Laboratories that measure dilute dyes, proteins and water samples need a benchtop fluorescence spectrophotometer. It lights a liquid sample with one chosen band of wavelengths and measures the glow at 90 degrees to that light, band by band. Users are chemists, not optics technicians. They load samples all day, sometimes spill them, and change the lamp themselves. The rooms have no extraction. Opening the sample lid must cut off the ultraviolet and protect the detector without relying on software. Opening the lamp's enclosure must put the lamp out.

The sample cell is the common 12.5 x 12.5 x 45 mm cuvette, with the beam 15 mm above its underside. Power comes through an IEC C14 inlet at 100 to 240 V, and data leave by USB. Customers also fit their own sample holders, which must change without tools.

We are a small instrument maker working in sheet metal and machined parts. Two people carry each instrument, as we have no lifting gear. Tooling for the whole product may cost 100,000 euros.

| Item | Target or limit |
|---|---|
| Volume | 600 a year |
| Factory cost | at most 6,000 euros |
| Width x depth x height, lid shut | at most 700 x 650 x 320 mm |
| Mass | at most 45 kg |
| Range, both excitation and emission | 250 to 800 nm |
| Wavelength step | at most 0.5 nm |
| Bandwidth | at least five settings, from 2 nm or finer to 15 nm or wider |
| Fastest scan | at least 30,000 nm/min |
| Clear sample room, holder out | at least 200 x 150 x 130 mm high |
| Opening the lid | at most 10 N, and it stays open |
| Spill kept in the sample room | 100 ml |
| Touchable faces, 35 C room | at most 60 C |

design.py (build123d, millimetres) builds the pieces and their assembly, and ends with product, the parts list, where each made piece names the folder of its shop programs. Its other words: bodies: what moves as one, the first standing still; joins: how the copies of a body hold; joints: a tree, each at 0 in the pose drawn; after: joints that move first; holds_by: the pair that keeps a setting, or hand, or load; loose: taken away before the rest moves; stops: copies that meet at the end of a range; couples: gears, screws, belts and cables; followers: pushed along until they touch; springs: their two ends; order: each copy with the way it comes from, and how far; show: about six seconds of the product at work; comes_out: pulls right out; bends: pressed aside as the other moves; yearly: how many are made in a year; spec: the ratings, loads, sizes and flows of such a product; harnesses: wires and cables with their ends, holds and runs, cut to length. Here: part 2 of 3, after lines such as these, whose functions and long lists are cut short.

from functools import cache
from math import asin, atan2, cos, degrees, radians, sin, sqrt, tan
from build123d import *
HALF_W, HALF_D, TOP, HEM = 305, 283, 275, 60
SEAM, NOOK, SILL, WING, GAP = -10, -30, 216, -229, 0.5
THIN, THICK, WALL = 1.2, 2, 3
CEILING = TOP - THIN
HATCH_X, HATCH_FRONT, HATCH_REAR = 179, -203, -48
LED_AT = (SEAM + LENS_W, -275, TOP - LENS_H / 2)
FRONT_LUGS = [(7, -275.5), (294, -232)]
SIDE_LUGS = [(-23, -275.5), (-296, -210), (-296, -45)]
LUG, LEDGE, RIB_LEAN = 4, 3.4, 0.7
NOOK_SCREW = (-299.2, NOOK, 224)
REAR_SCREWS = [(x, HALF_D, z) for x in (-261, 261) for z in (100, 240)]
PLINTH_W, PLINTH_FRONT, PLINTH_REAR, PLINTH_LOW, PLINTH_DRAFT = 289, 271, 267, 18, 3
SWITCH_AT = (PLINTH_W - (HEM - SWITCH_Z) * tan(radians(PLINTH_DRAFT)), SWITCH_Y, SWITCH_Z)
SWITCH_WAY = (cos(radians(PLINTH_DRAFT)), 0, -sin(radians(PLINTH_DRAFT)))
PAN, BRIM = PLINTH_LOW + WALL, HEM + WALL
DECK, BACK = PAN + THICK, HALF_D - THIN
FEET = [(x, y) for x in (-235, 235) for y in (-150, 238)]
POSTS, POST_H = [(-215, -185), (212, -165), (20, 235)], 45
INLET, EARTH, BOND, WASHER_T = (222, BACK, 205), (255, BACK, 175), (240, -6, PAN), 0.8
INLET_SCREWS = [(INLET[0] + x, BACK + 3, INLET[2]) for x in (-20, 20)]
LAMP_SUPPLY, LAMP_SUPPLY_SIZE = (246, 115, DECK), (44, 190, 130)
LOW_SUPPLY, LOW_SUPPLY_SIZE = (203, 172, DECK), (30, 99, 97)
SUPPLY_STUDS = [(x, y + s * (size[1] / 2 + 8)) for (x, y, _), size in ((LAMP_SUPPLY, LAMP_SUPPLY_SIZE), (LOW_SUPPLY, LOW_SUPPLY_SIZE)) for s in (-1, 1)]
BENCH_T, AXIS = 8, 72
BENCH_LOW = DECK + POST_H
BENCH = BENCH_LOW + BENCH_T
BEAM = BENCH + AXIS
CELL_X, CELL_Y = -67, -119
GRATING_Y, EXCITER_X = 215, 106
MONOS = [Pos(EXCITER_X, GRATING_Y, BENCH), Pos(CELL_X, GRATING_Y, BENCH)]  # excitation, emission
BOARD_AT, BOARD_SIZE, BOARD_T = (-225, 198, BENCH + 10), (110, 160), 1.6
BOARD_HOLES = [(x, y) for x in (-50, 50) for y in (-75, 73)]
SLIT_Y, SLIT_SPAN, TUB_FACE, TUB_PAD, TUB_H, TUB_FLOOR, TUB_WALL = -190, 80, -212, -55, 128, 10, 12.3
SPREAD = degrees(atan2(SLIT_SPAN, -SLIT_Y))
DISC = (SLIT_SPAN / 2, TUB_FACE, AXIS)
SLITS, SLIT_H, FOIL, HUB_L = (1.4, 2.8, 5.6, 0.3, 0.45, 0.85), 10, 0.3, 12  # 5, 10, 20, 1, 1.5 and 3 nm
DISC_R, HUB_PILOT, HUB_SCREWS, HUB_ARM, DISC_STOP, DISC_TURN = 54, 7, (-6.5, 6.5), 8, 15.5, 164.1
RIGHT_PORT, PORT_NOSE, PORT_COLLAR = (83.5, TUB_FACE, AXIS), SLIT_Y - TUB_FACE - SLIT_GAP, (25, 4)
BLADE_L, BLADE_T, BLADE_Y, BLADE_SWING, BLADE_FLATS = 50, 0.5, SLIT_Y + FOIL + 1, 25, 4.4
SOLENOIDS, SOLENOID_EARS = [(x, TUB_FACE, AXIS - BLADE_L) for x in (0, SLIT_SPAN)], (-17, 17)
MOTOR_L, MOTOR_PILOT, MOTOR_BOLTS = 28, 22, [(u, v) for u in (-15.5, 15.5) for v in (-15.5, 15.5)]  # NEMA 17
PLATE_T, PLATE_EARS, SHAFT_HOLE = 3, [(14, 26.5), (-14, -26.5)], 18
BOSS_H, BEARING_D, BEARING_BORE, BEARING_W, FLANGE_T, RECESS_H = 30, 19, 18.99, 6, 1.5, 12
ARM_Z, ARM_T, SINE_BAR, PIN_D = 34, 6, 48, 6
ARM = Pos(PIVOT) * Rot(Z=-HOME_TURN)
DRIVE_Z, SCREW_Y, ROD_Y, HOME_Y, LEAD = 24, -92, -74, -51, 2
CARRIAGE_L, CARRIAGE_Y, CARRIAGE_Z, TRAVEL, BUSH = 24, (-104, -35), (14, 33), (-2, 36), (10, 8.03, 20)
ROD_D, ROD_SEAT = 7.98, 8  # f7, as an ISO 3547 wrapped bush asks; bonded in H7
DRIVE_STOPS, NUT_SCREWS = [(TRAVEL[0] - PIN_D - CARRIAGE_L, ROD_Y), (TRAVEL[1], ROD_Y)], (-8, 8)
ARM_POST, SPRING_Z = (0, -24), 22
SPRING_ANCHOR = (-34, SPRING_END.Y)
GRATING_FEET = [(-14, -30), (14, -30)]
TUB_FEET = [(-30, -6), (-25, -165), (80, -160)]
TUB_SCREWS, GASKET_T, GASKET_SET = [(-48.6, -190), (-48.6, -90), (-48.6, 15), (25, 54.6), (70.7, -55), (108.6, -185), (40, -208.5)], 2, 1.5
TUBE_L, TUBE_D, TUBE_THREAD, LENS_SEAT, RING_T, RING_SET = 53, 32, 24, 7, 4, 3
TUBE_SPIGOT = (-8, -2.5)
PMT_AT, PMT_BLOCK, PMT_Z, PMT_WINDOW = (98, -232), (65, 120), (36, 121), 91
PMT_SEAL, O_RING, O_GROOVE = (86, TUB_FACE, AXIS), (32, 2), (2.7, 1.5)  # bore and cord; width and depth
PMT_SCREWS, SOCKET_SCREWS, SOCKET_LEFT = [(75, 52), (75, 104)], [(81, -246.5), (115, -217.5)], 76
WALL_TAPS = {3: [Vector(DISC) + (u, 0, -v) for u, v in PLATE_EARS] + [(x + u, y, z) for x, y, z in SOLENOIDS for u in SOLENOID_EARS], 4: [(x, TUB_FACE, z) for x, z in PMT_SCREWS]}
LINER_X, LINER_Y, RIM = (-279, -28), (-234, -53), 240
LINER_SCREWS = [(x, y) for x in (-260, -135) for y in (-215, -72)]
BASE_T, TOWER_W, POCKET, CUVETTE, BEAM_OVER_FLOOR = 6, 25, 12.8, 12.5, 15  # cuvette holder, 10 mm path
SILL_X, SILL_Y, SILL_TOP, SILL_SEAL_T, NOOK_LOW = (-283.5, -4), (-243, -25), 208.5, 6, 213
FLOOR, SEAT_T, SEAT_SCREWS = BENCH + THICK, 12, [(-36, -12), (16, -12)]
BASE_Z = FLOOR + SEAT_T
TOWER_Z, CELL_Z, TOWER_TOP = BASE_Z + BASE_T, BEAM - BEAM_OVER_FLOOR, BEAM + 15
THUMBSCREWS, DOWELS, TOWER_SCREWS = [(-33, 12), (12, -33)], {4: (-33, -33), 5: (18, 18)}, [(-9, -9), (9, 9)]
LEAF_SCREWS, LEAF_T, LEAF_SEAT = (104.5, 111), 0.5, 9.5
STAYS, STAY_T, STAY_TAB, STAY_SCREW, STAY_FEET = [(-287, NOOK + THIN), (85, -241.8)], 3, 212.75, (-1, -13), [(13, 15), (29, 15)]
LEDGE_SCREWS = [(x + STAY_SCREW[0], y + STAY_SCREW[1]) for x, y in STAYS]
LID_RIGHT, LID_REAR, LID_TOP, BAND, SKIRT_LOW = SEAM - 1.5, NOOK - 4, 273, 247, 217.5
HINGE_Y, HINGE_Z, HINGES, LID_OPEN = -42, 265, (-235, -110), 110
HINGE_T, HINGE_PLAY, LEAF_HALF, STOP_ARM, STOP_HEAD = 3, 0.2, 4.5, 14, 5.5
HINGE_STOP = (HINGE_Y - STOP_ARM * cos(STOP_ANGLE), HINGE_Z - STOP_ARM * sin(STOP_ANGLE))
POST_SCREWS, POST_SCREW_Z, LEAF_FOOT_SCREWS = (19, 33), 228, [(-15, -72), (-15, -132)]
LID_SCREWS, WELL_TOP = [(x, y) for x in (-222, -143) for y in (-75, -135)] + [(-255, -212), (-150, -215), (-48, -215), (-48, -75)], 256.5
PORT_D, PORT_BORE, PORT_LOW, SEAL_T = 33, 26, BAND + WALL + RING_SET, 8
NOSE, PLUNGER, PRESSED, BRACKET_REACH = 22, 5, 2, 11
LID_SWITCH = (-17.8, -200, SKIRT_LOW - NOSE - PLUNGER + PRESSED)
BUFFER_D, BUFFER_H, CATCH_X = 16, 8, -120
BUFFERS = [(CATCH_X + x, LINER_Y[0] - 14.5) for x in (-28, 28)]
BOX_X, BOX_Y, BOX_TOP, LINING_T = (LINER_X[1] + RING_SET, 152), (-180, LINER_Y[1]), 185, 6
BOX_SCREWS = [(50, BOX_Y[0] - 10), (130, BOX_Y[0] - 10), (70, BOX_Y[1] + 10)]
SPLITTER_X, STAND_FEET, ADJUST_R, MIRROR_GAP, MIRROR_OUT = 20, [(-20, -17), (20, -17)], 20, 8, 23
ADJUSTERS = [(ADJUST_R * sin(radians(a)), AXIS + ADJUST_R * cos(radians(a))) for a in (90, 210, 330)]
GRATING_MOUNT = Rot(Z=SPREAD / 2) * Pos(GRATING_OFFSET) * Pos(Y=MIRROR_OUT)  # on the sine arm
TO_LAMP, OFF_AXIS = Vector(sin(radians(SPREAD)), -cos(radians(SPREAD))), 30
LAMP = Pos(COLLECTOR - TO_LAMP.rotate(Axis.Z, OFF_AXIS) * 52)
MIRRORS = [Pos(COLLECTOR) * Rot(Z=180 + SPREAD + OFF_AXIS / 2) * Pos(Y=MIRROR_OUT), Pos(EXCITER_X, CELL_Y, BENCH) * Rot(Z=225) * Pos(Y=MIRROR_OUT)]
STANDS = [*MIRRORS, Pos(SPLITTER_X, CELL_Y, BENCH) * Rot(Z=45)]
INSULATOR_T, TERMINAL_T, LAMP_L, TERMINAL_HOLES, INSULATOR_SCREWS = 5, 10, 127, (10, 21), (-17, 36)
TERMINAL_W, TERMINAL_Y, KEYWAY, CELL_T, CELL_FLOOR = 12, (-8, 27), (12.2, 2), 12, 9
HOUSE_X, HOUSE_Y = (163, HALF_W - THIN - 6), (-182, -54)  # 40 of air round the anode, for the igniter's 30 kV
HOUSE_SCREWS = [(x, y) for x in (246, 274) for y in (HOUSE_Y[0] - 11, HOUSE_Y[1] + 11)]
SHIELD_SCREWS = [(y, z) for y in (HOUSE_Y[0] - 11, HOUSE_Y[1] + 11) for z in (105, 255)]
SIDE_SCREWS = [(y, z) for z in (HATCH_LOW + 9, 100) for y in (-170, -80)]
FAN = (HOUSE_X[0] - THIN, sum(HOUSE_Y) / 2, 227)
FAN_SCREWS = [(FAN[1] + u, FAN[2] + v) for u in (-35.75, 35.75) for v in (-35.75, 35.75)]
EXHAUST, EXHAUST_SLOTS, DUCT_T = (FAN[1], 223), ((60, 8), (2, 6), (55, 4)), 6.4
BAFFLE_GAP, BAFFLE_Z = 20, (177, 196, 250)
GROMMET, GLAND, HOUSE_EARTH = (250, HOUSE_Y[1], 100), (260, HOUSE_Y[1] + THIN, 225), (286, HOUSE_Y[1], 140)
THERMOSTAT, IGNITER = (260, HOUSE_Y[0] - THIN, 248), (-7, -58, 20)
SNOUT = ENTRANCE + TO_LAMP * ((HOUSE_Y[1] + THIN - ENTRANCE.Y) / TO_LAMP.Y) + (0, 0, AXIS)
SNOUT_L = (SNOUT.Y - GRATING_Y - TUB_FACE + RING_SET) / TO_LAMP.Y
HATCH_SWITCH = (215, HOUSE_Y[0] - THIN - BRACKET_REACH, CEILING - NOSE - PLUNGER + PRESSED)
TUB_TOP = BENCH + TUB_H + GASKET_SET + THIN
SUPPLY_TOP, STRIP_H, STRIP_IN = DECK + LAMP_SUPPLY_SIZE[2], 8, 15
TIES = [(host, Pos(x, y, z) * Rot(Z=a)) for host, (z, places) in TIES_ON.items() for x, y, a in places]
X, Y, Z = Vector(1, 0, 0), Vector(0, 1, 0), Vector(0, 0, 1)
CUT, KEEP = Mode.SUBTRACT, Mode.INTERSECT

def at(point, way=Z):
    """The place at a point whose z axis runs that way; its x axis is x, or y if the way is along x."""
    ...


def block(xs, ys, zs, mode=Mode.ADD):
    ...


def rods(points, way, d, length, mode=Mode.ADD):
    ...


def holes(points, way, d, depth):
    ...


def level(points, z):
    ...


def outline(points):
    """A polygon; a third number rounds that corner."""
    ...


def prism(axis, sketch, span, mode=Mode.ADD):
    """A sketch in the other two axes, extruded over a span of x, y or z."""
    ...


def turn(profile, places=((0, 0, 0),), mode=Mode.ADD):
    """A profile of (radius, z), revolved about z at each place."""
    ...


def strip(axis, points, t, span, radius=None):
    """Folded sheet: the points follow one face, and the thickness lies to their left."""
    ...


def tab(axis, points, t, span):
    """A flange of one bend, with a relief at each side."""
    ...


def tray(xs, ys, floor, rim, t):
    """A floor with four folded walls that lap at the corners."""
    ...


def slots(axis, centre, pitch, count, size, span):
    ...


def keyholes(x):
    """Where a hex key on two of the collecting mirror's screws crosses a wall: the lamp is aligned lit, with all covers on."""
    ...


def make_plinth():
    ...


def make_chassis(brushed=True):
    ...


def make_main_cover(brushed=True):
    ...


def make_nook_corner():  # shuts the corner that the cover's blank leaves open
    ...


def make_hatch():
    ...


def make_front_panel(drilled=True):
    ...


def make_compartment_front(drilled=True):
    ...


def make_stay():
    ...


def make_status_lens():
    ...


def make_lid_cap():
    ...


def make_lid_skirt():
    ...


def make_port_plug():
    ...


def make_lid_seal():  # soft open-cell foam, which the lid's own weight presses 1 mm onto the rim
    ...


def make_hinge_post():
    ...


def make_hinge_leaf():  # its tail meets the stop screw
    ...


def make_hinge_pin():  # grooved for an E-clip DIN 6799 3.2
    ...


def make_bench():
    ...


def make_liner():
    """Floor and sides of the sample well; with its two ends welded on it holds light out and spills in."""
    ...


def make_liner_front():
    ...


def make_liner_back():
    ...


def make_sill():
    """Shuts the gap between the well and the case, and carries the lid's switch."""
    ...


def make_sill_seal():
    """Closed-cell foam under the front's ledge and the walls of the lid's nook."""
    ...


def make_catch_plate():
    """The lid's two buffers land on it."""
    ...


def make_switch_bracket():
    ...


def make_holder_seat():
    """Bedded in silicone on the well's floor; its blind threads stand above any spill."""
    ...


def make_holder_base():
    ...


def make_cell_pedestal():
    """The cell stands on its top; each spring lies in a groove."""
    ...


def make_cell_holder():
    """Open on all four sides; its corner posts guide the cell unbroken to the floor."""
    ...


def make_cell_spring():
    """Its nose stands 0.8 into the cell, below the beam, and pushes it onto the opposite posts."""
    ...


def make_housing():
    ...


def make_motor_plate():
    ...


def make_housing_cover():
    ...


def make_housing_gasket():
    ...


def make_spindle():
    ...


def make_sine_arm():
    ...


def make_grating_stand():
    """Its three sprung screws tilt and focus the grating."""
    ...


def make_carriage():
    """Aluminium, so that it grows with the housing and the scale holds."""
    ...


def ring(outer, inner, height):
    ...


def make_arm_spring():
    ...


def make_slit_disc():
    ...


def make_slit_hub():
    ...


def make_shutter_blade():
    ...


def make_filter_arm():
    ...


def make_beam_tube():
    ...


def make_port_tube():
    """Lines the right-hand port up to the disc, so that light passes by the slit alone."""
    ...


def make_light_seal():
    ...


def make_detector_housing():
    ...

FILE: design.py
# ---- Transfer optics and lamp house

def make_transfer_box():
    front, rear = BOX_Y
    with BuildPart() as p:
        tray(BOX_X, BOX_Y, BOX_TOP, BENCH, THIN)
        tab("x", [(front - 17, BENCH), (front + THIN, BENCH), (front + THIN, BENCH + 9)], THIN, (38, 142))
        tab("x", [(rear - THIN, BENCH + 9), (rear - THIN, BENCH), (rear + 17, BENCH)], THIN, (56, 84))
        holes(level(BOX_SCREWS, BENCH), Z, 5, THIN)
        holes([(EXCITER_X, rear, BEAM)], -Y, 24, THIN)
        holes([(BOX_X[0], CELL_Y, BEAM)], X, 24, THIN)
        holes([(SPLITTER_X, front, BEAM)], Y, 12.3, THIN)
    return p.part


def make_box_lining():
    """Foam under the hood's roof, which fills its corner reliefs."""
    with BuildPart() as p:
        block(*((a + THIN - 0.5, b - THIN + 0.5) for a, b in (BOX_X, BOX_Y)), (0, LINING_T))
    return p.part


def stand(low, feet, hole):
    with BuildPart() as p:
        strip("x", [(feet[0][1] - 8, low), (THICK, low), (THICK, AXIS + 26)], THICK, (-26, 26))
        holes(level(feet, low), Z, hole, THICK)
        holes([(0, 0, AXIS)], Y, 28, THICK)
        holes([(x, 0, z) for x, z in ADJUSTERS], Y, 3.4, THICK)
    return p.part


def make_optic_stand():
    return stand(0, STAND_FEET, 5)


def make_mirror_cell():
    with BuildPart() as p:
        turn([(0, 0), (27.5, 0), (27.5, CELL_T), (25.15, CELL_T), (25.15, CELL_FLOOR), (0, CELL_FLOOR)])
        holes([(x, z - AXIS, 0) for x, z in ADJUSTERS], Z, 3, CELL_FLOOR)
    return p.part


def make_mirror_spring():
    return ring(5.5, 4.3, MIRROR_GAP)


def make_lamp_house():
    (left, right), (front, rear) = HOUSE_X, HOUSE_Y
    with BuildPart() as p:
        strip("z", [(right, front - 18), (right, front), (left, front), (left, rear), (right, rear), (right, rear + 18)], THIN, (BENCH, CEILING))
        tab("x", [(front - 18, BENCH), (front, BENCH), (front, BENCH + 9)], THIN, (240, 289))
        tab("x", [(rear, BENCH + 9), (rear, BENCH), (rear + 18, BENCH)], THIN, (240, 289))
        tab("y", [(HATCH_X + 7, CEILING), (left - THIN, CEILING), (left - THIN, CEILING - 9)], THIN, (front + 5, rear - 5))  # under the hatch's seam
        holes(level(HOUSE_SCREWS, BENCH), Z, 5, THIN)
        holes([FAN], X, 75, THIN)
        holes([(FAN[0], y, z) for y, z in FAN_SCREWS], X, 5.4, THIN)
        holes([(right, y, z) for y, z in SHIELD_SCREWS], -X, 4.2, THIN)
        holes([SNOUT], -Y, 28, THIN)
        holes([HOUSE_EARTH], Y, 4, THIN)
        holes([GROMMET], Y, 10, THIN)
        holes([GLAND], -Y, 12.3, THIN)
        holes([THERMOSTAT], Y, 5.4, THIN)
    return p.part


def make_lamp_snout():
    with BuildPart() as p:
        add(Pos(Z=-10) * ring(32, 29, SNOUT_L + 20))
        for z, keep in ((0, Keep.TOP), (SNOUT_L, Keep.BOTTOM)):
            split(bisect_by=Plane((0, 0, z), z_dir=Z.rotate(Axis.Y, SPREAD)), keep=keep)
    return p.part


def make_lamp_shield():
    span = (HOUSE_X[1], HOUSE_X[1] + THIN)
    with BuildPart() as p:
        block(span, (HOUSE_Y[0] - 18, HOUSE_Y[1] + 18), (BENCH + 1, CEILING - 3))
        holes([(span[0], y, z) for y, z in SHIELD_SCREWS], X, 3.8, THIN)
        holes([(span[0], y, z) for y, z in SIDE_SCREWS], X, 7.1, THIN)
        slots("x", EXHAUST, *EXHAUST_SLOTS, span)
        for _, y, z in keyholes(sum(span) / 2):
            slots("x", (y, z), (1, 1), (1, 1), (7, 4), span)
    return p.part


def make_exhaust_baffle():
    """A trough before the slots, higher than all of them."""
    x, (foot, floor, lip) = HOUSE_X[1], BAFFLE_Z
    with BuildPart() as p:
        strip("y", [(x, foot), (x, floor), (x - BAFFLE_GAP, floor), (x - BAFFLE_GAP, lip)], THIN, (HOUSE_Y[0] + GAP, HOUSE_Y[1] - GAP))
        holes([(x, y, z) for y, z in SIDE_SCREWS[:2]], -X, 8, THIN)
    return p.part


def make_duct_seal():
    """Leads the lamp's air from the shield out through the hatch."""
    with BuildPart() as p:
        with BuildSketch():
            RectangleRounded(131, 64, 4)
            RectangleRounded(117, 50, 1, mode=CUT)
        extrude(amount=DUCT_T)
    return p.part


def make_lamp_terminal():
    with BuildPart() as p:
        block((-TERMINAL_W / 2, TERMINAL_W / 2), TERMINAL_Y, (0, TERMINAL_T))
        holes([(0, y, 0) for y in (0, *TERMINAL_HOLES)], Z, 4, TERMINAL_T)  # the lamp's SFc12-4 base screws in by hand
    return p.part


def make_lamp_insulator():
    with BuildPart() as p:
        block((-16, 16), (-25, 44), (0, INSULATOR_T + KEYWAY[1]))
        block((-KEYWAY[0] / 2, KEYWAY[0] / 2), (-25, 44), (INSULATOR_T, INSULATOR_T + KEYWAY[1]), CUT)  # keeps the terminal from turning
        holes([(0, y, 0) for y in (*INSULATOR_SCREWS, TERMINAL_HOLES[0])], Z, 4.5, INSULATOR_T)
    return p.part


def make_board():
    with BuildPart() as p:
        with BuildSketch():
            Rectangle(*BOARD_SIZE)
            with Locations(*BOARD_HOLES):
                Circle(1.6, mode=CUT)
        extrude(amount=BOARD_T)
    return p.part


# ---- Bought parts

@cache
def stack(*rows, bore=0):
    """A round part from rows of (diameter, from z, to z)."""
    with BuildPart() as p:
        for d, low, high in rows:
            rods([(0, 0, low)], Z, d, high - low)
        if bore:
            holes([(0, 0, -200)], Z, bore, 400)
    return p.part


def cap(d, length):
    return stack((d, -length, 0), ({3: 5.5, 4: 7, 5: 8.5}[d], 0, d))


@cache
def button(d, length):
    with BuildPart() as p:
        turn([(0, -length), (d / 2, -length), (d / 2, 0), (0.95 * d, 0), (0.95 * d, 0.1 * d), (0.75 * d, 0.35 * d), (0.4 * d, 0.55 * d), (0, 0.55 * d)])
    return p.part


@cache
def sunk(d, length):
    with BuildPart() as p:
        turn([(0, -length), (d / 2, -length), (d / 2, -0.62 * d), (1.12 * d, 0), (0, 0)])
    return p.part


@cache
def hexagon(flats, height, bore, stud=0):
    with BuildPart() as p:
        with BuildSketch():
            RegularPolygon(flats / 2, 6, major_radius=False)
        extrude(amount=height)
        holes([(0, 0, height)], -Z, bore, height - 3 * bool(stud))
        if stud:
            rods([(0, 0, 0)], -Z, bore, stud)
    return p.part


def stepper():
    with BuildPart() as p:  # NEMA 17
        prism("z", outline([(x, y, 4) for x, y in ((-21, -21), (21, -21), (21, 21), (-21, 21))]), (-MOTOR_L, 0))
        rods([(0, 0, 0)], Z, MOTOR_PILOT, 2)
        block((-8, 8), (21, 27), (-MOTOR_L + 1, -MOTOR_L + 8))
        holes(level(MOTOR_BOLTS, 0), -Z, 3, 4.5)
        holes([(0, 0, 2)], -Z, 5.1, 24)
    return p.part


def motor_shaft():
    with BuildPart() as p:
        rods([(0, 0, -21.9)], Z, 5, 45.9)
        block((-3, 3), (-3, -2), (6, 24), CUT)
    return p.part


def lead_nut():
    with BuildPart() as p:
        add(stack((22, 0, 3.5), (10.2, -11.5, 0), bore=8))
        block((-11, 11), (-5.25, 5.25), (-12, 4), KEEP)
        holes([(u, 0, 0) for u in NUT_SCREWS], Z, 3.4, 4)
    return p.part


def solenoid():
    with BuildPart() as p:
        with BuildSketch():
            SlotOverall(42, 9)
        extrude(amount=-2)
        rods([(0, 0, 0)], -Z, 25, 18)
        holes([(x, 0, 0) for x in SOLENOID_EARS], -Z, 3.4, 2)
        holes([(0, 0, 0)], -Z, 6.1, 15)
    return p.part


def solenoid_shaft():
    shoulder = BLADE_Y - TUB_FACE
    with BuildPart() as p:  # two flats key the blade
        rods([(0, 0, shoulder + BLADE_T - 0.05)], -Z, 6, shoulder + BLADE_T + 14.85)
        for side in (-1, 1):
            block((side * BLADE_FLATS / 2, side * 4), (-4, 4), (shoulder, shoulder + 1), CUT)
        holes([(0, 0, shoulder + 1)], -Z, 3, 9)
    return p.part


def bullet_dowel(d):
    r = (d + 0.008) / 2  # m6
    with BuildPart() as p:
        turn([(0, -9), (r, -9), (r, 2.5), (r - 1.2, 5.5), (0, 5.5)])
    return p.part


def hollow(rows, bore, low, high):
    with BuildPart() as p:
        add(stack(*rows))
        holes([(0, 0, low)], Z, bore, high - low)
    return p.part


def cuboid(xs, ys, zs, *cuts):
    with BuildPart() as p:
        block(xs, ys, zs)
        for cut in cuts:
            block(*cut, CUT)
    return p.part


def supply(w, l, h, strips):
    with BuildPart() as p:
        block((-w / 2, w / 2), (-l / 2, l / 2), (0, h))
        with Locations((0, 0, h + STRIP_H / 2)), GridLocations(1, (l - 2 * STRIP_IN) / (strips - 1), 1, strips):
            Box(22, 10, STRIP_H)
        block((-w / 2, w / 2), (-l / 2 - 14, l / 2 + 14), (0, 2))
        holes([(0, s * (l / 2 + 8), 0) for s in (-1, 1)], Z, 5, 2)
    return p.part


def lamp_supply():
    with BuildPart() as p:  # the igniter's lead leaves a potted tower
        add(supply(*LAMP_SUPPLY_SIZE, 3))
        rods(level([IGNITER], LAMP_SUPPLY_SIZE[2]), Z, 18, IGNITER[2])
    return p.part


def inlet():
    with BuildPart() as p:  # IEC 60320 C14
        block((-25, 25), (-17, 17), (0, 3))
        block((-13.5, 13.5), (-15.5, 15.5), (-24, 0))
        prism("z", outline([(-12, 3), (12, 3), (12, -8), (7, -13), (-7, -13), (-12, -8)]), (-14, 3), CUT)
        for x, y in ((-7, -3), (7, -3), (0, -7)):
            block((x - 1, x + 1), (y - 2, y + 2), (-14, 0 if x else 2))
        holes([(x - INLET[0], 0, 0) for x, *_ in INLET_SCREWS], Z, 3.4, 3)
    return p.part


def fan():
    with BuildPart() as p:
        block((-40, 40), (-40, 40), (0, 25))
        holes([(0, 0, 0)], Z, 76, 25)
        holes([(y - FAN[1], z - FAN[2], 0) for y, z in FAN_SCREWS], Z, 4.5, 25)
        rods([(0, 0, 0)], Z, 32, 23)
        with Locations((0, 0, 12)), PolarLocations(25, 7):
            Box(24, 20, 1.2, rotation=(40, 0, 0))
        block((-39, 39), (-2, 2), (0, 2))
    return p.part


def xenon_lamp():
    low = AXIS - INSULATOR_T - TERMINAL_T
    with BuildPart() as p:
        add(stack((4, -9.5, LAMP_L + 9.5), (12, 0, 20), (9, 20, LAMP_L - 20), (12, LAMP_L - 20, LAMP_L)))
        with Locations((0, 0, low)):
            Sphere(10)
    return p.part


def tube_socket():
    with BuildPart() as p:
        block((SOCKET_LEFT, PMT_BLOCK[1]), (2 * PMT_AT[1] - TUB_FACE, TUB_FACE - 0.5), (0, 3))
        rods([(*PMT_AT, 0)], Z, 31, 36)
        holes(level(SOCKET_SCREWS, 0), Z, 3.4, 3)
        holes([(*PMT_AT, 0)], Z, 19, 12)
    return p.part


def clinch(d):
    shank, body, height = {3: (4.2, 6.3, 1.5), 4: (5.4, 7.9, 2)}[d]
    return stack((shank, -0.9, 0), (body, 0, height), bore=d)


def e_clip():
    with BuildPart() as p:
        add(ring(7.3, 3.2, 0.6))
        block((0, 4), (-1.35, 1.35), (0, 0.6), CUT)
    return p.part


def both(*places):
    """Each place, in both monochromators."""
    return [m * place for m in MONOS for place in places]


def put(points, way=Z):
    return [at(p, way) for p in points]


CELL = Pos(CELL_X, CELL_Y)
SLIT_WALL, HOME = at(DISC, Y), at((TUB_PAD, HOME_Y, DRIVE_Z), X)
SLIT_MOTOR, DRIVE_MOTOR = SLIT_WALL * Pos(Z=-PLATE_T), at((TUB_PAD - PLATE_T, SCREW_Y, DRIVE_Z), X)
PLATES = [DRIVE_MOTOR * Rot(Z=90), SLIT_MOTOR]
NUT = at((-PIN_D / 2 - CARRIAGE_L, SCREW_Y, DRIVE_Z), -X)
SLIT_FACE = SLIT_WALL * Pos(Z=SLIT_Y - TUB_FACE)
COILS = put(SOLENOIDS, Y)
COIL_SHAFTS = [c * Rot(Z=a) for c, a in zip(COILS, (0, -BLADE_SWING))]
BLADES = [s * Pos(Z=BLADE_Y - TUB_FACE) for s in COIL_SHAFTS]
BEARINGS = [ARM * Pos(Z=BOSS_H), ARM * at((0, 0, RECESS_H), -Z)]
MOUNTS = MIRRORS + both(ARM * GRATING_MOUNT)
TUBE = at((0, TUB_FACE, AXIS), -Y)
WINDOWS = [at((CELL_X, LINER_Y[1], BEAM), Y), at((LINER_X[1], CELL_Y, BEAM), X)]
INTERLOCKS = [Pos(LID_SWITCH), Pos(HATCH_SWITCH) * Rot(Z=-90)]
TERMINAL = LAMP * Pos(Z=INSULATOR_T)
ANODE = TERMINAL * Pos(Z=TERMINAL_T + LAMP_L)
LEAVES = [CELL, CELL * Rot(Z=90)]
POWER = at(SWITCH_AT, Vector(SWITCH_WAY))
PHOTODIODE = at((SPLITTER_X, BOX_Y[0], BEAM), Y)
EARTH_STUDS = [at(EARTH, -Y), at(BOND), at(HOUSE_EARTH, Y)]
EARTH_SEATS = [p * Pos(Z=t) for p, t in zip(EARTH_STUDS, (THICK, THICK, THIN))]
CASE_SEATS = put(REAR_SCREWS, Y) + put([(HALF_W, y, z) for y, z in SIDE_SCREWS[::-1]], X)  # six on the cover, two on the hatch

if __name__ == "__main__":
    switch, plunger = hollow([(12, -18, 0), (8, 0, NOSE)], 4.1, 6, NOSE), stack((4, 10, NOSE + PLUNGER))
    outer_ring = stack((BEARING_D, FLANGE_T - BEARING_W, 0), (22, 0, FLANGE_T), bore=10.3).cut(stack((16, FLANGE_T - 0.3, FLANGE_T)))
    spring_post = stack((4, 0, 16.5), (7, ARM_T, ARM_T + 3), (3, 16.5, 19.5), (4, 19.5, 20.5))
    optic = at((0, -MIRROR_OUT, AXIS), Y) * stack((50, 0, 6))
    assembly = Compound(children=[
        Location() * make_plinth(),  # Plinth-1
        Location() * make_chassis(),  # Chassis-1
        *[p * clinch(4) for p in put(level(FEET, DECK)) + put([(x, BACK - THICK, z) for x, _, z in REAR_SCREWS], -Y)],  # Chassis nut
        *[at((x, BACK - THICK, z), -Y) * clinch(3) for x, _, z in INLET_SCREWS],  # Inlet nut
        *[p * hollow([(30, 0, PLINTH_LOW)], 12, 0, 12).cut(stack((4.5, 0, PLINTH_LOW))) for p in put(level(FEET, 0))],  # Foot
        *[p * ring(9, 4.3, 0.8) for p in put(level(FEET, 12), -Z)],  # Foot washer
        *[p * cap(4, 16) for p in put(level(FEET, 11.2), -Z)],  # Foot screw
        *[p * stack((5, 0, 12)) for p in put(level(POSTS, PAN))],  # Post stud
        *[p * hexagon(13, POST_H, 5) for p in put(level(POSTS, DECK))],  # Bench post
        *[p * stack((4, 0, 12)) for p in put(level(SUPPLY_STUDS, PAN)) + EARTH_STUDS],  # Stud
        *[p * hexagon(7, 5, 4) for p in put(level(SUPPLY_STUDS, DECK + 2)) + [s * Pos(Z=WASHER_T) for s in EARTH_SEATS]],  # Stud nut
        *[p * ring(8, 4.3, WASHER_T) for p in EARTH_SEATS + CASE_SEATS],  # Earth washer
        Pos(LAMP_SUPPLY) * lamp_supply(),  # Lamp supply-1
        Pos(LOW_SUPPLY) * supply(*LOW_SUPPLY_SIZE, 2),  # Low-voltage supply-1
        at(INLET, Y) * inlet(),  # Mains inlet-1
        *[p * button(3, 8) for p in put(INLET_SCREWS, Y)],  # Inlet screw
        POWER * hollow([(16, -28, 0), (20, 0, 7)], 12.1, -8, 7),  # Power switch-1
        POWER * stack((12, -4, 11)),  # Power button-1
        POWER * Pos(Z=-WALL - 8) * Rot(Z=30) * hexagon(24, 8, 16),  # Power switch nut-1
        Pos(Z=BENCH_LOW) * make_bench(),  # Bench-1
        *[p * sunk(5, 16) for p in put(level(POSTS, BENCH))],  # Bench screw
        *[p * make_housing() for p in MONOS],  # Housing
        *[p * cap(5, 16) for p in both(*put(level(TUB_FEET, TUB_FLOOR)))],  # Housing screw
        *[MONOS[0] * p * stack((4, -6, 0)) for p in put(WALL_TAPS[4], -Y)],  # Blanking screw
        *[p * outer_ring for p in both(*BEARINGS)],  # Bearing outer ring
        *[p * stack((10.2, FLANGE_T - BEARING_W, FLANGE_T), bore=6) for p in both(*BEARINGS)],  # Bearing inner ring
        *[p * make_spindle() for p in both(ARM)],  # Spindle
        *[p * ring(12, 6.4, 0.5) for p in both(BEARINGS[1] * Pos(Z=FLANGE_T))],  # Preload washer
        *[p * hexagon(10, 7, 6) for p in both(BEARINGS[1] * Pos(Z=FLANGE_T + 0.5))],  # Spindle nut
        *[p * make_sine_arm() for p in both(ARM * Pos(Z=ARM_Z))],  # Sine arm
        *[p * stack((PIN_D, 0, 20)) for p in both(ARM * Pos(0, -SINE_BAR, ARM_Z + ARM_T - 20))],  # Arm pin
        *[m * make_grating_stand() for m in MOUNTS[2:]],  # Grating stand
        *[m * p * button(3, 8) for m in MOUNTS[2:] for p in put(level(GRATING_FEET, ARM_Z + ARM_T + THICK))],  # Grating screw
        *[m * optic for m in MOUNTS[2:]],  # Grating
        *[p * spring_post for p in both(Pos(*SPRING_ANCHOR, SPRING_Z - 18), ARM * at((*ARM_POST, SPRING_Z + 18), -Z))],  # Spring post
        *[p * make_arm_spring() for p in both(at(Vector(*SPRING_ANCHOR, SPRING_Z) + X * 1.5, X))],  # Arm spring
        *[p * stack((PIN_D, 0, 24)) for p in both(*put(level(DRIVE_STOPS, -6)))],  # Drive stop
        *[p * make_carriage() for p in MONOS],  # Carriage
        *[p * ring(*BUSH) for p in both(at((-PIN_D / 2 - 2, ROD_Y, DRIVE_Z), -X))],  # Carriage bush
        *[p * lead_nut() for p in both(NUT)],  # Lead nut
        *[p * button(3, 10) for p in both(*(NUT * Pos(u, 0, 3.5) for u in NUT_SCREWS))],  # Lead nut screw
        *[p * stack((ROD_D, 0, 90)) for p in both(at((TUB_PAD, ROD_Y, DRIVE_Z), X))],  # Guide rod
        *[p * stepper() for p in both(DRIVE_MOTOR)],  # Drive motor
        *[p * stack((5, -21.9, 2.2), (8, 2.2, 92)) for p in both(DRIVE_MOTOR)],  # Lead screw
        *[p * switch for p in both(HOME)],  # Home switch
        *[p * plunger for p in both(HOME)],  # Home plunger
        *[p * stepper() for p in both(SLIT_MOTOR)],  # Slit motor
        *[p * motor_shaft() for p in both(SLIT_MOTOR)],  # Slit motor shaft
        *[p * make_motor_plate() for p in both(*PLATES)],  # Motor plate
        *[p * Pos(u, v, PLATE_T) * sunk(3, 6) for p in both(*PLATES) for u, v in MOTOR_BOLTS],  # Motor screw
        *[p * ear * button(3, 8) for p in both(*PLATES) for ear in put(level(PLATE_EARS, 0), -Z)],  # Plate screw
        *[p * make_slit_hub() for p in both(SLIT_FACE * Pos(Z=-HUB_L))],  # Slit hub
        *[p * make_slit_disc() for p in both(SLIT_FACE)],  # Slit disc
        *[p * button(3, 6) for p in both(*(SLIT_FACE * Pos(x, 0, FOIL) for x in HUB_SCREWS))],  # Disc screw
        *[p * cap(3, 12) for p in both(SLIT_FACE * at((0, -14, -HUB_ARM), -Y))],  # Hub screw
        *[p * stack((3, 0, 16)) for p in both(SLIT_WALL * Pos(Y=DISC_STOP))],  # Disc stop
        *[p * solenoid() for p in both(*COILS)],  # Solenoid
        *[p * solenoid_shaft() for p in both(*COIL_SHAFTS)],  # Solenoid shaft
        *[p * button(3, 8) for p in both(*(c * at((x, 0, -2), -Z) for c in COILS for x in SOLENOID_EARS))],  # Solenoid screw
        *[p * make_shutter_blade() for p in both(BLADES[0])],  # Shutter blade
        *[p * make_filter_arm() for p in both(BLADES[1])],  # Filter arm
        *[p * stack((15, 0, 1)) for p in both(BLADES[1] * Pos(0, -BLADE_L, BLADE_T))],  # Order filter
        *[p * button(3, 6) for p in both(*(b * Pos(Z=BLADE_T) for b in BLADES))],  # Blade screw
        *[p * make_housing_gasket() for p in both(Pos(Z=TUB_H))],  # Housing gasket
        *[p * ring(5, 3.2, GASKET_SET) for p in both(*put(level(TUB_SCREWS, TUB_H)))],  # Gasket spacer
        *[p * make_housing_cover() for p in both(Pos(Z=TUB_H + GASKET_SET))],  # Housing cover
        *[p * button(3, 10) for p in both(*put(level(TUB_SCREWS, TUB_TOP - BENCH)))],  # Housing cover screw
        *[p * make_beam_tube() for p in both(TUBE)],  # Beam tube
        *[p * make_port_tube() for p in both(at(RIGHT_PORT, Y))],  # Port tube
        MONOS[1] * TUBE * Pos(Z=TUBE_L - LENS_SEAT) * stack((25, 0, 5)),  # Collecting lens-1
        *[p * make_light_seal() for p in [*both(TUBE * Pos(Z=TUBE_L)), WINDOWS[1], CELL * Pos(Z=BAND + WALL), at(SNOUT + TO_LAMP * -SNOUT_L + Y * RING_SET, -Y)]],  # Light seal
        MONOS[1] * make_detector_housing(),  # Detector housing-1
        MONOS[1] * at(PMT_SEAL, -Y) * Pos(Z=O_GROOVE[1] / 2) * Torus(sum(O_RING) / 2, O_RING[1] / 2),  # Detector seal-1
        *[MONOS[1] * at((x, 2 * PMT_AT[1] - TUB_FACE, z), -Y) * cap(4, 45) for x, z in PMT_SCREWS],  # Detector screw
        MONOS[1] * Pos(*PMT_AT, PMT_Z[1]) * stack((28.5, -80, -18), (32, -18, 0), (19, 0, 11)),
        MONOS[1] * Pos(Z=PMT_Z[1]) * tube_socket(),  # Tube socket-1
        *[MONOS[1] * p * button(3, 8) for p in put(level(SOCKET_SCREWS, PMT_Z[1] + 3))],  # Socket screw
        *[p * make_optic_stand() for p in STANDS],  # Optic stand
        *[s * p * button(4, 8) for s in STANDS for p in put(level(STAND_FEET, THICK))],  # Stand screw
        *[m * at((0, -MIRROR_GAP, AXIS), -Y) * make_mirror_cell() for m in MOUNTS],  # Mirror cell
        *[m * at((x, 0, z), -Y) * make_mirror_spring() for m in MOUNTS for x, z in ADJUSTERS],  # Mirror spring
        *[m * at((x, THICK, z), Y) * cap(3, 16) for m in MOUNTS for x, z in ADJUSTERS],  # Adjusting screw
        MIRRORS[0] * optic,  # Collecting mirror-1
        MIRRORS[1] * optic,  # Fold mirror-1
        STANDS[2] * at((0, 0, AXIS), -Y) * stack((36, 0, 1)),  # Beam splitter-1
        Location() * make_transfer_box(),  # Transfer box-1
        Pos(Z=BOX_TOP - THIN - LINING_T) * make_box_lining(),  # Box lining-1
        *[p * button(4, 8) for p in put(level(BOX_SCREWS, BENCH + THIN))],  # Box screw
        PHOTODIODE * stack((20, -20, 0), (12, 0, 10)),
        PHOTODIODE * Pos(Z=THIN) * hexagon(18, 6, 12),
        LAMP * make_lamp_insulator(),  # Lamp insulator-1
        *[LAMP * Pos(0, y, INSULATOR_T) * button(4, 12) for y in INSULATOR_SCREWS],  # Insulator screw
        TERMINAL * make_lamp_terminal(),  # Lamp terminal-1
        LAMP * at((0, TERMINAL_HOLES[0], 0), -Z) * button(4, 12),  # Terminal screw-1
        TERMINAL * Pos(0, TERMINAL_HOLES[1], TERMINAL_T) * button(4, 8),  # Lug screw-1
        TERMINAL * Pos(Z=TERMINAL_T) * xenon_lamp(),  # Xenon lamp-1
        ANODE * stack((8, 0, 5.2), (16, 5.2, 9.2), bore=4),  # Anode nut-1
        Location() * make_lamp_house(),  # Lamp house-1
        Pos(SNOUT) * Rot(Z=SPREAD) * at((0, 0, 0), Y) * make_lamp_snout(),  # Lamp snout-1
        *[p * button(4, 8) for p in put(level(HOUSE_SCREWS, BENCH + THIN))],  # House screw
        at(GROMMET, Y) * stack((14, -2, 0), (10, 0, THIN), (14, THIN, THIN + 2), bore=6),  # Grommet-1
        at(GLAND, Y) * stack((12, -8, 0), (17, 0, 17), (13, 17, 22), bore=5),  # Cable gland-1
        at(GLAND, -Y) * Pos(Z=THIN) * hexagon(18, 6, 12),  # Gland nut-1
        at(THERMOSTAT, -Y) * stack((4, -5, 0), (16, 0, 12)),  # Thermostat-1
        at(THERMOSTAT, Y) * Pos(Z=THIN) * clinch(4),  # Thermostat nut-1
        at(FAN, -X) * fan(),  # Fan-1
        *[at((HOUSE_X[0], y, z), X) * clinch(4) for y, z in FAN_SCREWS],  # Fan nut
        *[at((FAN[0] - 25, y, z), -X) * cap(4, 30) for y, z in FAN_SCREWS],  # Fan screw
        Location() * make_lamp_shield(),  # Lamp shield-1
        Location() * make_exhaust_baffle(),  # Exhaust baffle-1
        *[at((HOUSE_X[1] - THIN, y, z), -X) * clinch(3) for y, z in SHIELD_SCREWS],  # Shield nut
        *[at((HOUSE_X[1] + THIN, y, z), X) * button(3, 6) for y, z in SHIELD_SCREWS],  # Shield screw
        *[at((HOUSE_X[1], y, z), X) * ring(7.1, 4, 6) for y, z in SIDE_SCREWS],  # Shield standoff
        Location() * make_liner(),  # Liner-1
        Location() * make_liner_front(),  # Liner front-1
        Location() * make_liner_back(),  # Liner back-1
        Pos(Z=SILL_TOP - THIN) * make_sill(),  # Sill-1
        Pos(Z=SILL_TOP) * make_sill_seal(),  # Sill seal-1
        *[p * ring(9, 4.3, 0.8) for p in put(level(LINER_SCREWS, FLOOR))],  # Sealing washer
        *[p * button(4, 8) for p in put(level(LINER_SCREWS, FLOOR + 0.8))],  # Liner screw
        *[p * stack((25, 0, 2)) for p in WINDOWS],  # Window
        Pos(CATCH_X, LINER_Y[0], BAND - BUFFER_H) * make_catch_plate(),  # Catch plate-1
        INTERLOCKS[1] * make_switch_bracket(),  # Switch bracket-1
        *[p * switch for p in INTERLOCKS],  # Interlock switch
        *[p * Pos(Z=-PRESSED) * plunger for p in INTERLOCKS],  # Interlock plunger
        *[p * Rot(Z=30) * hexagon(13, 4, 8) for p in [*put((*LID_SWITCH[:2], z) for z in (SILL_TOP - THIN - 4, SILL_TOP)), INTERLOCKS[1] * Pos(Z=THIN)]],  # Interlock nut
        CELL * Pos(Z=FLOOR) * make_holder_seat(),  # Holder seat-1
        *[CELL * p * sunk(4, 20) for p in put(level(SEAT_SCREWS, BASE_Z))],  # Seat screw
        CELL * Pos(*DOWELS[4], BASE_Z) * bullet_dowel(4),  # Small dowel-1
        CELL * Pos(*DOWELS[5], BASE_Z) * bullet_dowel(5),  # Large dowel-1
        CELL * Pos(Z=BASE_Z) * make_holder_base(),  # Holder base-1
        CELL * make_cell_pedestal(),  # Cell pedestal-1
        CELL * make_cell_holder(),  # Cell holder-1
        *[CELL * p * sunk(4, 50) for p in put(level(TOWER_SCREWS, BASE_Z), -Z)],  # Tower screw
        *[p * make_cell_spring() for p in LEAVES],  # Cell spring
        *[p * at((-LEAF_SEAT - LEAF_T, 0, z), -X) * button(3, 6) for p in LEAVES for z in LEAF_SCREWS],  # Leaf screw
        *[CELL * p * stack((5, -12, 0), (10, 0, 7.5), (20, 7.5, 11.5)) for p in put(level(THUMBSCREWS, TOWER_Z))],  # Thumbscrew
        CELL * Pos(Z=CELL_Z) * cuboid(*[(-CUVETTE / 2, CUVETTE / 2)] * 2, (0, 45), ((-5, 5), (-5, 5), (1.25, 45))),  # Cuvette-1
        *[Pos(BOARD_AT) * Pos(x, y, -10) * hexagon(5.5, 10, 3, 6) for x, y in BOARD_HOLES],  # Board spacer
        Pos(BOARD_AT) * make_board(),  # Board-1
        *[Pos(BOARD_AT) * Pos(x, y, BOARD_T) * button(3, 6) for x, y in BOARD_HOLES],  # Board screw
        *[p * cuboid((-7, 7), (-7, 7), (0, 4.5), ((-7, 7), (-2.5, 2.5), (1.5, 3.2))) for _, p in TIES],  # Tie mount
        *[Pos(x, y, BENCH) * make_stay() for x, y in STAYS],  # Stay
        *[Pos(x + u, y + v, BENCH + STAY_T) * button(4, 8) for x, y in STAYS for u, v in STAY_FEET],  # Stay screw
        Location() * make_compartment_front(),  # Compartment front-1
        Location() * make_front_panel(),  # Front panel-1
        *[p * stack((5, -LUG, 0), bore=4) for p in put(level(SIDE_LUGS + FRONT_LUGS, BRIM), -Z)],  # Panel insert
        *[p * cap(4, 8) for p in put(level(SIDE_LUGS + FRONT_LUGS, HEM), -Z)],  # Panel screw
        *[Pos(x, y, STAY_TAB + t) * button(3, 8) for (x, y), t in zip(LEDGE_SCREWS, (3.05, WALL))],  # Ledge screw
        Pos(LED_AT) * make_status_lens(),  # Status lens-1
        at(LED_AT, -X) * stack((5.8, -5.6, -4.6), (5, -4.6, 3.9)),  # Status LED-1
        Location() * make_lid_cap(),  # Lid cap-1
        Location() * make_lid_skirt(),  # Lid skirt-1
        *[p * stack((3.5, -13, 0), (6.6, 0, 2.9)) for p in put(level(LID_SCREWS, WELL_TOP - 2.5), -Z)],  # Lid screw
        CELL * Pos(Z=LID_TOP) * make_port_plug(),  # Port plug-1
        *[p * stack((BUFFER_D, -BUFFER_H, 0)) for p in put(level(BUFFERS, BAND))],  # Lid buffer
        Pos(Z=BAND - SEAL_T) * make_lid_seal(),  # Lid seal-1
        *[Pos(X=x) * make_hinge_leaf() for x in HINGES],  # Hinge leaf

        *[at((x + u, y, BAND), -Z) * button(3, 6) for x in HINGES for u, y in LEAF_FOOT_SCREWS],  # Hinge leaf screw
        *[Pos(X=x) * make_hinge_post() for x in HINGES],  # Hinge post
        *[at((x - HINGE_T - HINGE_PLAY - 0.1, HINGE_Y, HINGE_Z), X) * make_hinge_pin() for x in HINGES],  # Hinge pin
        *[at((x + HINGE_T + 0.125, HINGE_Y, HINGE_Z), X) * e_clip() for x in HINGES],  # Hinge clip
        *[at((x, *HINGE_STOP), -X) * cap(3, 4) for x in HINGES],  # Hinge stop
        *[at((x + u, LINER_Y[1] - THICK, POST_SCREW_Z), -Y) * clinch(3) for x in HINGES for u in POST_SCREWS],  # Liner nut
        *[at((x + u, LINER_Y[1] + HINGE_T, POST_SCREW_Z), Y) * button(3, 8) for x in HINGES for u in POST_SCREWS],  # Hinge post screw
        Location() * make_main_cover(),  # Main cover-1
        Location() * make_nook_corner(),  # Nook corner-1
        *[p * stack((10, -1.5, 0), (8, 0, THIN), (11, THIN, THIN + 1.5)) for p in put(keyholes(HALF_W - THIN), X)],  # Keyhole plug
        at(NOOK_SCREW, -Y) * button(4, 6),  # Nook screw-1
        *[p * Pos(Z=WASHER_T) * button(4, 8) for p in CASE_SEATS[:6]],  # Cover screw
        Location() * make_hatch(),  # Hatch-1
        at(((HOUSE_X[1] + HALF_W - DUCT_T) / 2, *EXHAUST), X) * make_duct_seal(),  # Duct seal-1
        *[p * Pos(Z=WASHER_T) * button(4, 8) for p in CASE_SEATS[6:]],  # Hatch screw
    ])

STEEL, S235, S355, ALLOY = "steel DC01", "mild steel S235", "structural steel S355", "aluminium 6061-T6"
BLACK, GREY, WHITE, DARK = "black paint", "#d3d6dc paint", "#eef0f3 plastic", "#2b2c31 plastic"
MADE = {
    "Plinth": ("ABS V0", DARK), "Chassis": (STEEL, "zinc steel"), "Main cover": (STEEL, GREY), "Nook corner": (STEEL, GREY), "Hatch": (STEEL, GREY), "Stay": (STEEL, "zinc steel"),
    "Front panel": ("ABS V0", WHITE), "Compartment front": ("ABS V0", WHITE), "Status lens": ("PC", "#6fcf97 plastic"),
    "Lid cap": ("ABS", DARK), "Lid skirt": ("ABS", DARK), "Port plug": ("TPE", DARK), "Lid seal": ("foam", "black foam"),
    "Hinge post": (S355, "blackened steel"), "Hinge leaf": (S355, "blackened steel"), "Hinge pin": ("stainless steel 303", "stainless steel"),
    "Bench": (ALLOY, "black aluminium"), "Liner": (S235, BLACK), "Liner front": (S235, BLACK), "Liner back": (S235, BLACK), "Catch plate": (S235, BLACK),
    "Sill": (STEEL, BLACK), "Sill seal": ("foam", "black foam"), "Holder seat": (ALLOY, "black aluminium"), "Cell pedestal": (ALLOY, "black aluminium"),
    "Holder base": (ALLOY, "black aluminium"), "Cell holder": (ALLOY, "black aluminium"), "Cell spring": ("stainless spring steel 301", "blackened steel"),
    "Housing": ("aluminium A356", BLACK), "Housing cover": (STEEL, BLACK), "Housing gasket": ("foam", "black foam"),
    "Spindle": ("stainless steel 303", "stainless steel"), "Sine arm": (ALLOY, "black aluminium"), "Grating stand": (STEEL, "blackened steel"),
    "Carriage": (ALLOY, "black aluminium"), "Arm spring": ("spring steel", "steel"), "Motor plate": (ALLOY, "black aluminium"),
    "Slit disc": ("brass C260", "blackened brass"), "Slit hub": (ALLOY, "black aluminium"), "Port tube": (ALLOY, "black aluminium"),
    "Shutter blade": ("stainless steel 304", "blackened steel"), "Filter arm": ("stainless steel 304", "blackened steel"),
    "Beam tube": (ALLOY, "black aluminium"), "Light seal": ("foam", "black foam"), "Detector housing": (ALLOY, "black aluminium"),
    "Transfer box": (STEEL, BLACK), "Box lining": ("foam", "black foam"), "Optic stand": (STEEL, "blackened steel"), "Mirror cell": (ALLOY, "black aluminium"), "Mirror spring": ("spring steel", "steel"),
    "Lamp house": (STEEL, BLACK), "Lamp snout": (S235, BLACK), "Switch bracket": (STEEL, BLACK), "Lamp shield": (STEEL, BLACK), "Exhaust baffle": (STEEL, BLACK), "Duct seal": ("foam", "black foam"),
    "Lamp terminal": ("brass C360", "nickel"), "Lamp insulator": ("PEEK", "#c9b99a plastic"), "Board": ("FR4", "green")}
STANDARD = {
    "ISO7380 M3x6": "Disc screw, Blade screw, Shield screw, Leaf screw, Board screw, Hinge leaf screw", "ISO10642 M3x6": "Motor screw", "FOOT 16x8": "Lid buffer",
    "ISO7380 M3x8": "Inlet screw, Solenoid screw, Socket screw, Ledge screw, Plate screw, Hinge post screw, Grating screw", "ISO7380 M3x10": "Housing cover screw, Lead nut screw",
    "ISO7380 M4x6": "Nook screw", "ISO7380 M4x12": "Insulator screw, Terminal screw",
    "ISO7380 M4x8": "Stand screw, Box screw, Lug screw, House screw, Liner screw, Stay screw, Cover screw, Hatch screw",
    "ISO4762 M3x4": "Hinge stop", "ISO4762 M3x12": "Hub screw", "ISO4762 M3x16": "Adjusting screw",
    "ISO4762 M4x16": "Foot screw", "ISO4762 M4x30": "Fan screw", "ISO4762 M4x45": "Detector screw", "ISO4762 M5x16": "Housing screw",
    "ISO10642 M4x50": "Tower screw", "ISO10642 M4x20": "Seat screw", "ISO10642 M5x16": "Bench screw", "ISO4762 M4x8": "Panel screw", "TAPPING 3.5x13": "Lid screw", "ISO4026 M4x6": "Blanking screw",
    "ISO7089 M4": "Foot washer", "NYLON M4": "Sealing washer", "DIN466 M4": "Anode nut", "ISO4035 M12x1.5": "Gland nut", "DIN137 M6": "Preload washer", "DIN6799 3.2": "Hinge clip",
    "ISO10511 M4": "Stud nut", "ISO7040 M6": "Spindle nut", "ISO4035 M8x1": "Interlock nut", "ISO4035 M12x1": "Photodiode nut", "ISO4035 M16x1": "Power switch nut",
    "ISO2338 3x16": "Disc stop", "ISO2338 6x20": "Arm pin", "ISO2338 6x24": "Drive stop", "ORING 32x2": "Detector seal",
    "STUD M4x12": "Stud", "STUD M5x12": "Post stud", "CLINCH M3": "Shield nut, Liner nut, Inlet nut", "CLINCH M4": "Fan nut, Chassis nut, Thermostat nut", "STANDOFF M4x6": "Shield standoff", "INSERT M4x4": "Panel insert"}


def thread(male, d, pitch, start, end, place=(0, 0)):
    return {"male": male, "d": d, "pitch": pitch, "from": [*place, start], "to": [*place, end]}


def unit(name, material, finish, grams, *threads, **more):
    return {"bought": name, "material": material, "finish": finish, "grams": grams, **({"threads": list(threads)} if threads else {}), **more}


STEPPER = "stepper motor NEMA 17, 0.6 A, 6 ohm, 2.2 W, on a 24 V chopper"
LINEAR = STEPPER + ", with Tr8x2 lead screw"
COIL, LIMIT = "rotary solenoid 24 V 2 W, 25 degrees, spring return", "sealed plunger microswitch M8x1, normally open, 30 V 2 A, 1 N"
MAINS_SWITCH, BEARING = "latching push switch 250 V 6 A, 16 mm", "flanged ball bearing F626ZZ"
MOTOR_TAPS = [thread(False, 3, 0.5, 0, -4.5, p) for p in MOTOR_BOLTS]
UNITS = {
    "Earth washer": unit("serrated lock washer DIN 6798 A4.3", "steel", "zinc steel", 0.2), "Gasket spacer": unit("spacer 3.2 x 5 x 1.5", "brass", "nickel", 0.15),
    "Foot": unit("rubber foot 30 x 18", "rubber", "black rubber", 14),
    "Bench post": unit("hex spacer M5 x 45", "steel", "zinc steel", 44, thread(False, 5, 0.8, 0, POST_H)),
    "Board spacer": unit("hex spacer M3 x 10, male-female", "brass", "nickel", 2, thread(True, 3, 0.5, 0, -6), thread(False, 3, 0.5, 10, 3)),
    "Thumbscrew": unit("knurled thumbscrew DIN 464 M5x12", "stainless steel", "stainless steel", 16, thread(True, 5, 0.8, 0, -12)),
    "Small dowel": unit("bullet-nose dowel pin 4 m6", "stainless steel", "stainless steel", 1.3), "Large dowel": unit("bullet-nose dowel pin 5 m6", "stainless steel", "stainless steel", 2),
    "Carriage bush": unit("PTFE-lined plain bush 8 x 10 x 20", "bronze", "bronze", 4), "Guide rod": unit("ground shaft 8 f7 x 90, chamfered", "steel", "steel", 35),
    "Spring post": unit("spring anchor M4 x 20 with collar", "stainless steel", "stainless steel", 2, thread(True, 4, 0.7, 0, ARM_T)),
    "Lamp supply": unit("xenon lamp power supply with potted igniter and its lead, 100-240 V in, 20 V 7.5 A out", "aluminium", "aluminium", 1300),
    "Low-voltage supply": unit("enclosed power supply, 100-240 V in, 24 V 3 A out", "aluminium", "aluminium", 300),
    "Mains inlet": unit("mains inlet IEC 60320 C14 with fuse T4A", "PA6", "black plastic", 25),
    "Power switch": unit(MAINS_SWITCH, "PA6", "black plastic", 12, thread(True, 16, 1, 0, -16)), "Power button": unit(MAINS_SWITCH, "PA6", "black plastic", 2),
    "Bearing outer ring": unit(BEARING, "steel", "steel", 7), "Bearing inner ring": unit(BEARING, "steel", "steel", 2),
    "Drive motor": unit(LINEAR, "steel", "blackened steel", 170, *MOTOR_TAPS), "Lead screw": unit(LINEAR, "stainless steel", "stainless steel", 40, thread(True, 8, LEAD, 3, 92)),
    "Lead nut": unit("flanged lead screw nut Tr8x2", "brass", "brass", 9, thread(False, 8, LEAD, -11.5, 3.5)),
    "Slit motor": unit(STEPPER, "steel", "blackened steel", 170, *MOTOR_TAPS), "Slit motor shaft": unit(STEPPER, "steel", "steel", 8),
    "Solenoid": unit(COIL, "steel", "zinc steel", 50), "Solenoid shaft": unit(COIL, "steel", "steel", 6, thread(False, 3, 0.5, BLADE_Y - TUB_FACE + 0.4, BLADE_Y - TUB_FACE - 8)),
    **{f"{use} switch": unit(LIMIT, "brass", "nickel", 12, thread(True, 8, 1, 0, NOSE)) for use in ("Home", "Interlock")},
    **{f"{use} plunger": unit(LIMIT, "stainless steel", "stainless steel", 1) for use in ("Home", "Interlock")},
    "Grating": unit("aberration-corrected concave holographic grating 50, 1500 grooves/mm, R 178", "glass", "chrome", 28),
    "Order filter": unit("long-pass filter glass 15 x 1, 400 nm", "glass", "clear", 0.5),
    "Collecting lens": unit("fused silica lens 25, f 35", "glass", "clear", 5), "Window": unit("fused silica window 25 x 2", "glass", "clear", 2),
    "Collecting mirror": unit("ellipsoidal mirror 50, foci 52 and 172", "glass", "chrome", 28), "Fold mirror": unit("toroidal mirror 50, f 80 at 45 degrees", "glass", "chrome", 28),
    "Beam splitter": unit("fused silica plate 36 x 1", "glass", "clear", 2),
    "Photomultiplier": unit("side-on photomultiplier 28 mm, 185-900 nm, with magnetic shield", "glass", "clear", 60),
    "Tube socket": unit("photomultiplier socket with divider and high-voltage module, 5 V 0.5 W", "aluminium", "black aluminium", 70),
    "Reference photodiode": unit("UV silicon photodiode in M12 housing", "aluminium", "black aluminium", 20, thread(True, 12, 1, 0, 10)),
    "Xenon lamp": unit("xenon short-arc lamp 20 V 150 W, ozone-free, bases SFc12-4", "quartz glass", "clear", 35, thread(True, 4, 0.7, 0, -9.5), thread(True, 4, 0.7, LAMP_L, LAMP_L + 9.5)),
    "Thermostat": unit("bimetal thermostat, opens at 70 C, hand reset, M4 stud", "aluminium", "aluminium", 6, thread(True, 4, 0.7, 0, -5)),
    "Cable gland": unit("nylon cable gland M12 x 1.5", "PA6", "black plastic", 4, thread(True, 12, 1.5, 0, -8)), "Keyhole plug": unit("blind grommet 8", "silicone", "grey rubber", 0.4),
    "Fan": unit("fan 80 x 25, 24 V 2 W, with tacho and 3-pin header", "PBT", "black plastic", 85), "Status LED": unit("RGB LED 5 mm, 20 mA", "epoxy", "green", 0.3),
    "Grommet": unit("grommet 10 x 6", "silicone", "black rubber", 1), "Tie mount": unit("self-adhesive cable tie mount 14 x 14", "PA6", "white plastic", 1),
    "Cuvette": unit("fused quartz cuvette 12.5 x 12.5 x 45, four polished sides", "quartz glass", "clear", 6, prop=True)}
pieces = {name: {"folder": name.lower().replace(" ", "_"), "material": material, "finish": finish} for name, (material, finish) in MADE.items()}
pieces |= {name: {"bought": size} for size, names in STANDARD.items() for name in names.split(", ")} | UNITS
pieces["Cell spring"]["flexible"] = True
pieces["Nook screw"]["finish"], pieces["Panel screw"]["finish"] = "blackened steel", "stainless steel"
pieces["Beam tube"]["threads"] = [thread(True, TUBE_THREAD, 1.5, *TUBE_SPIGOT)]
pieces["Housing"]["threads"] = [{"male": False, "d": TUBE_THREAD, "pitch": 1.5, "from": [0, TUB_FACE, AXIS], "to": [0, TUB_FACE + 9, AXIS]},
                                {"male": False, "d": 8, "pitch": 1, "from": [TUB_PAD, HOME_Y, DRIVE_Z], "to": [TUB_PAD + 12, HOME_Y, DRIVE_Z]}]


def n(name, count=1, after=0):
    return [f"{name}-{after + k + 1}" for k in range(count)]


def step(copies, way=Z, travel=300, **more):
    return {"put": copies, **({} if "path" in more else {"from": list(way), "travel": travel}), **more}


def group(name, *steps):
    return {"group": name, "steps": list(steps)}


def join(how, a, others):
    return [[a, b, how] for b in others]


def world(place, point=(0, 0, 0)):
    return list((place * Pos(point)).position)
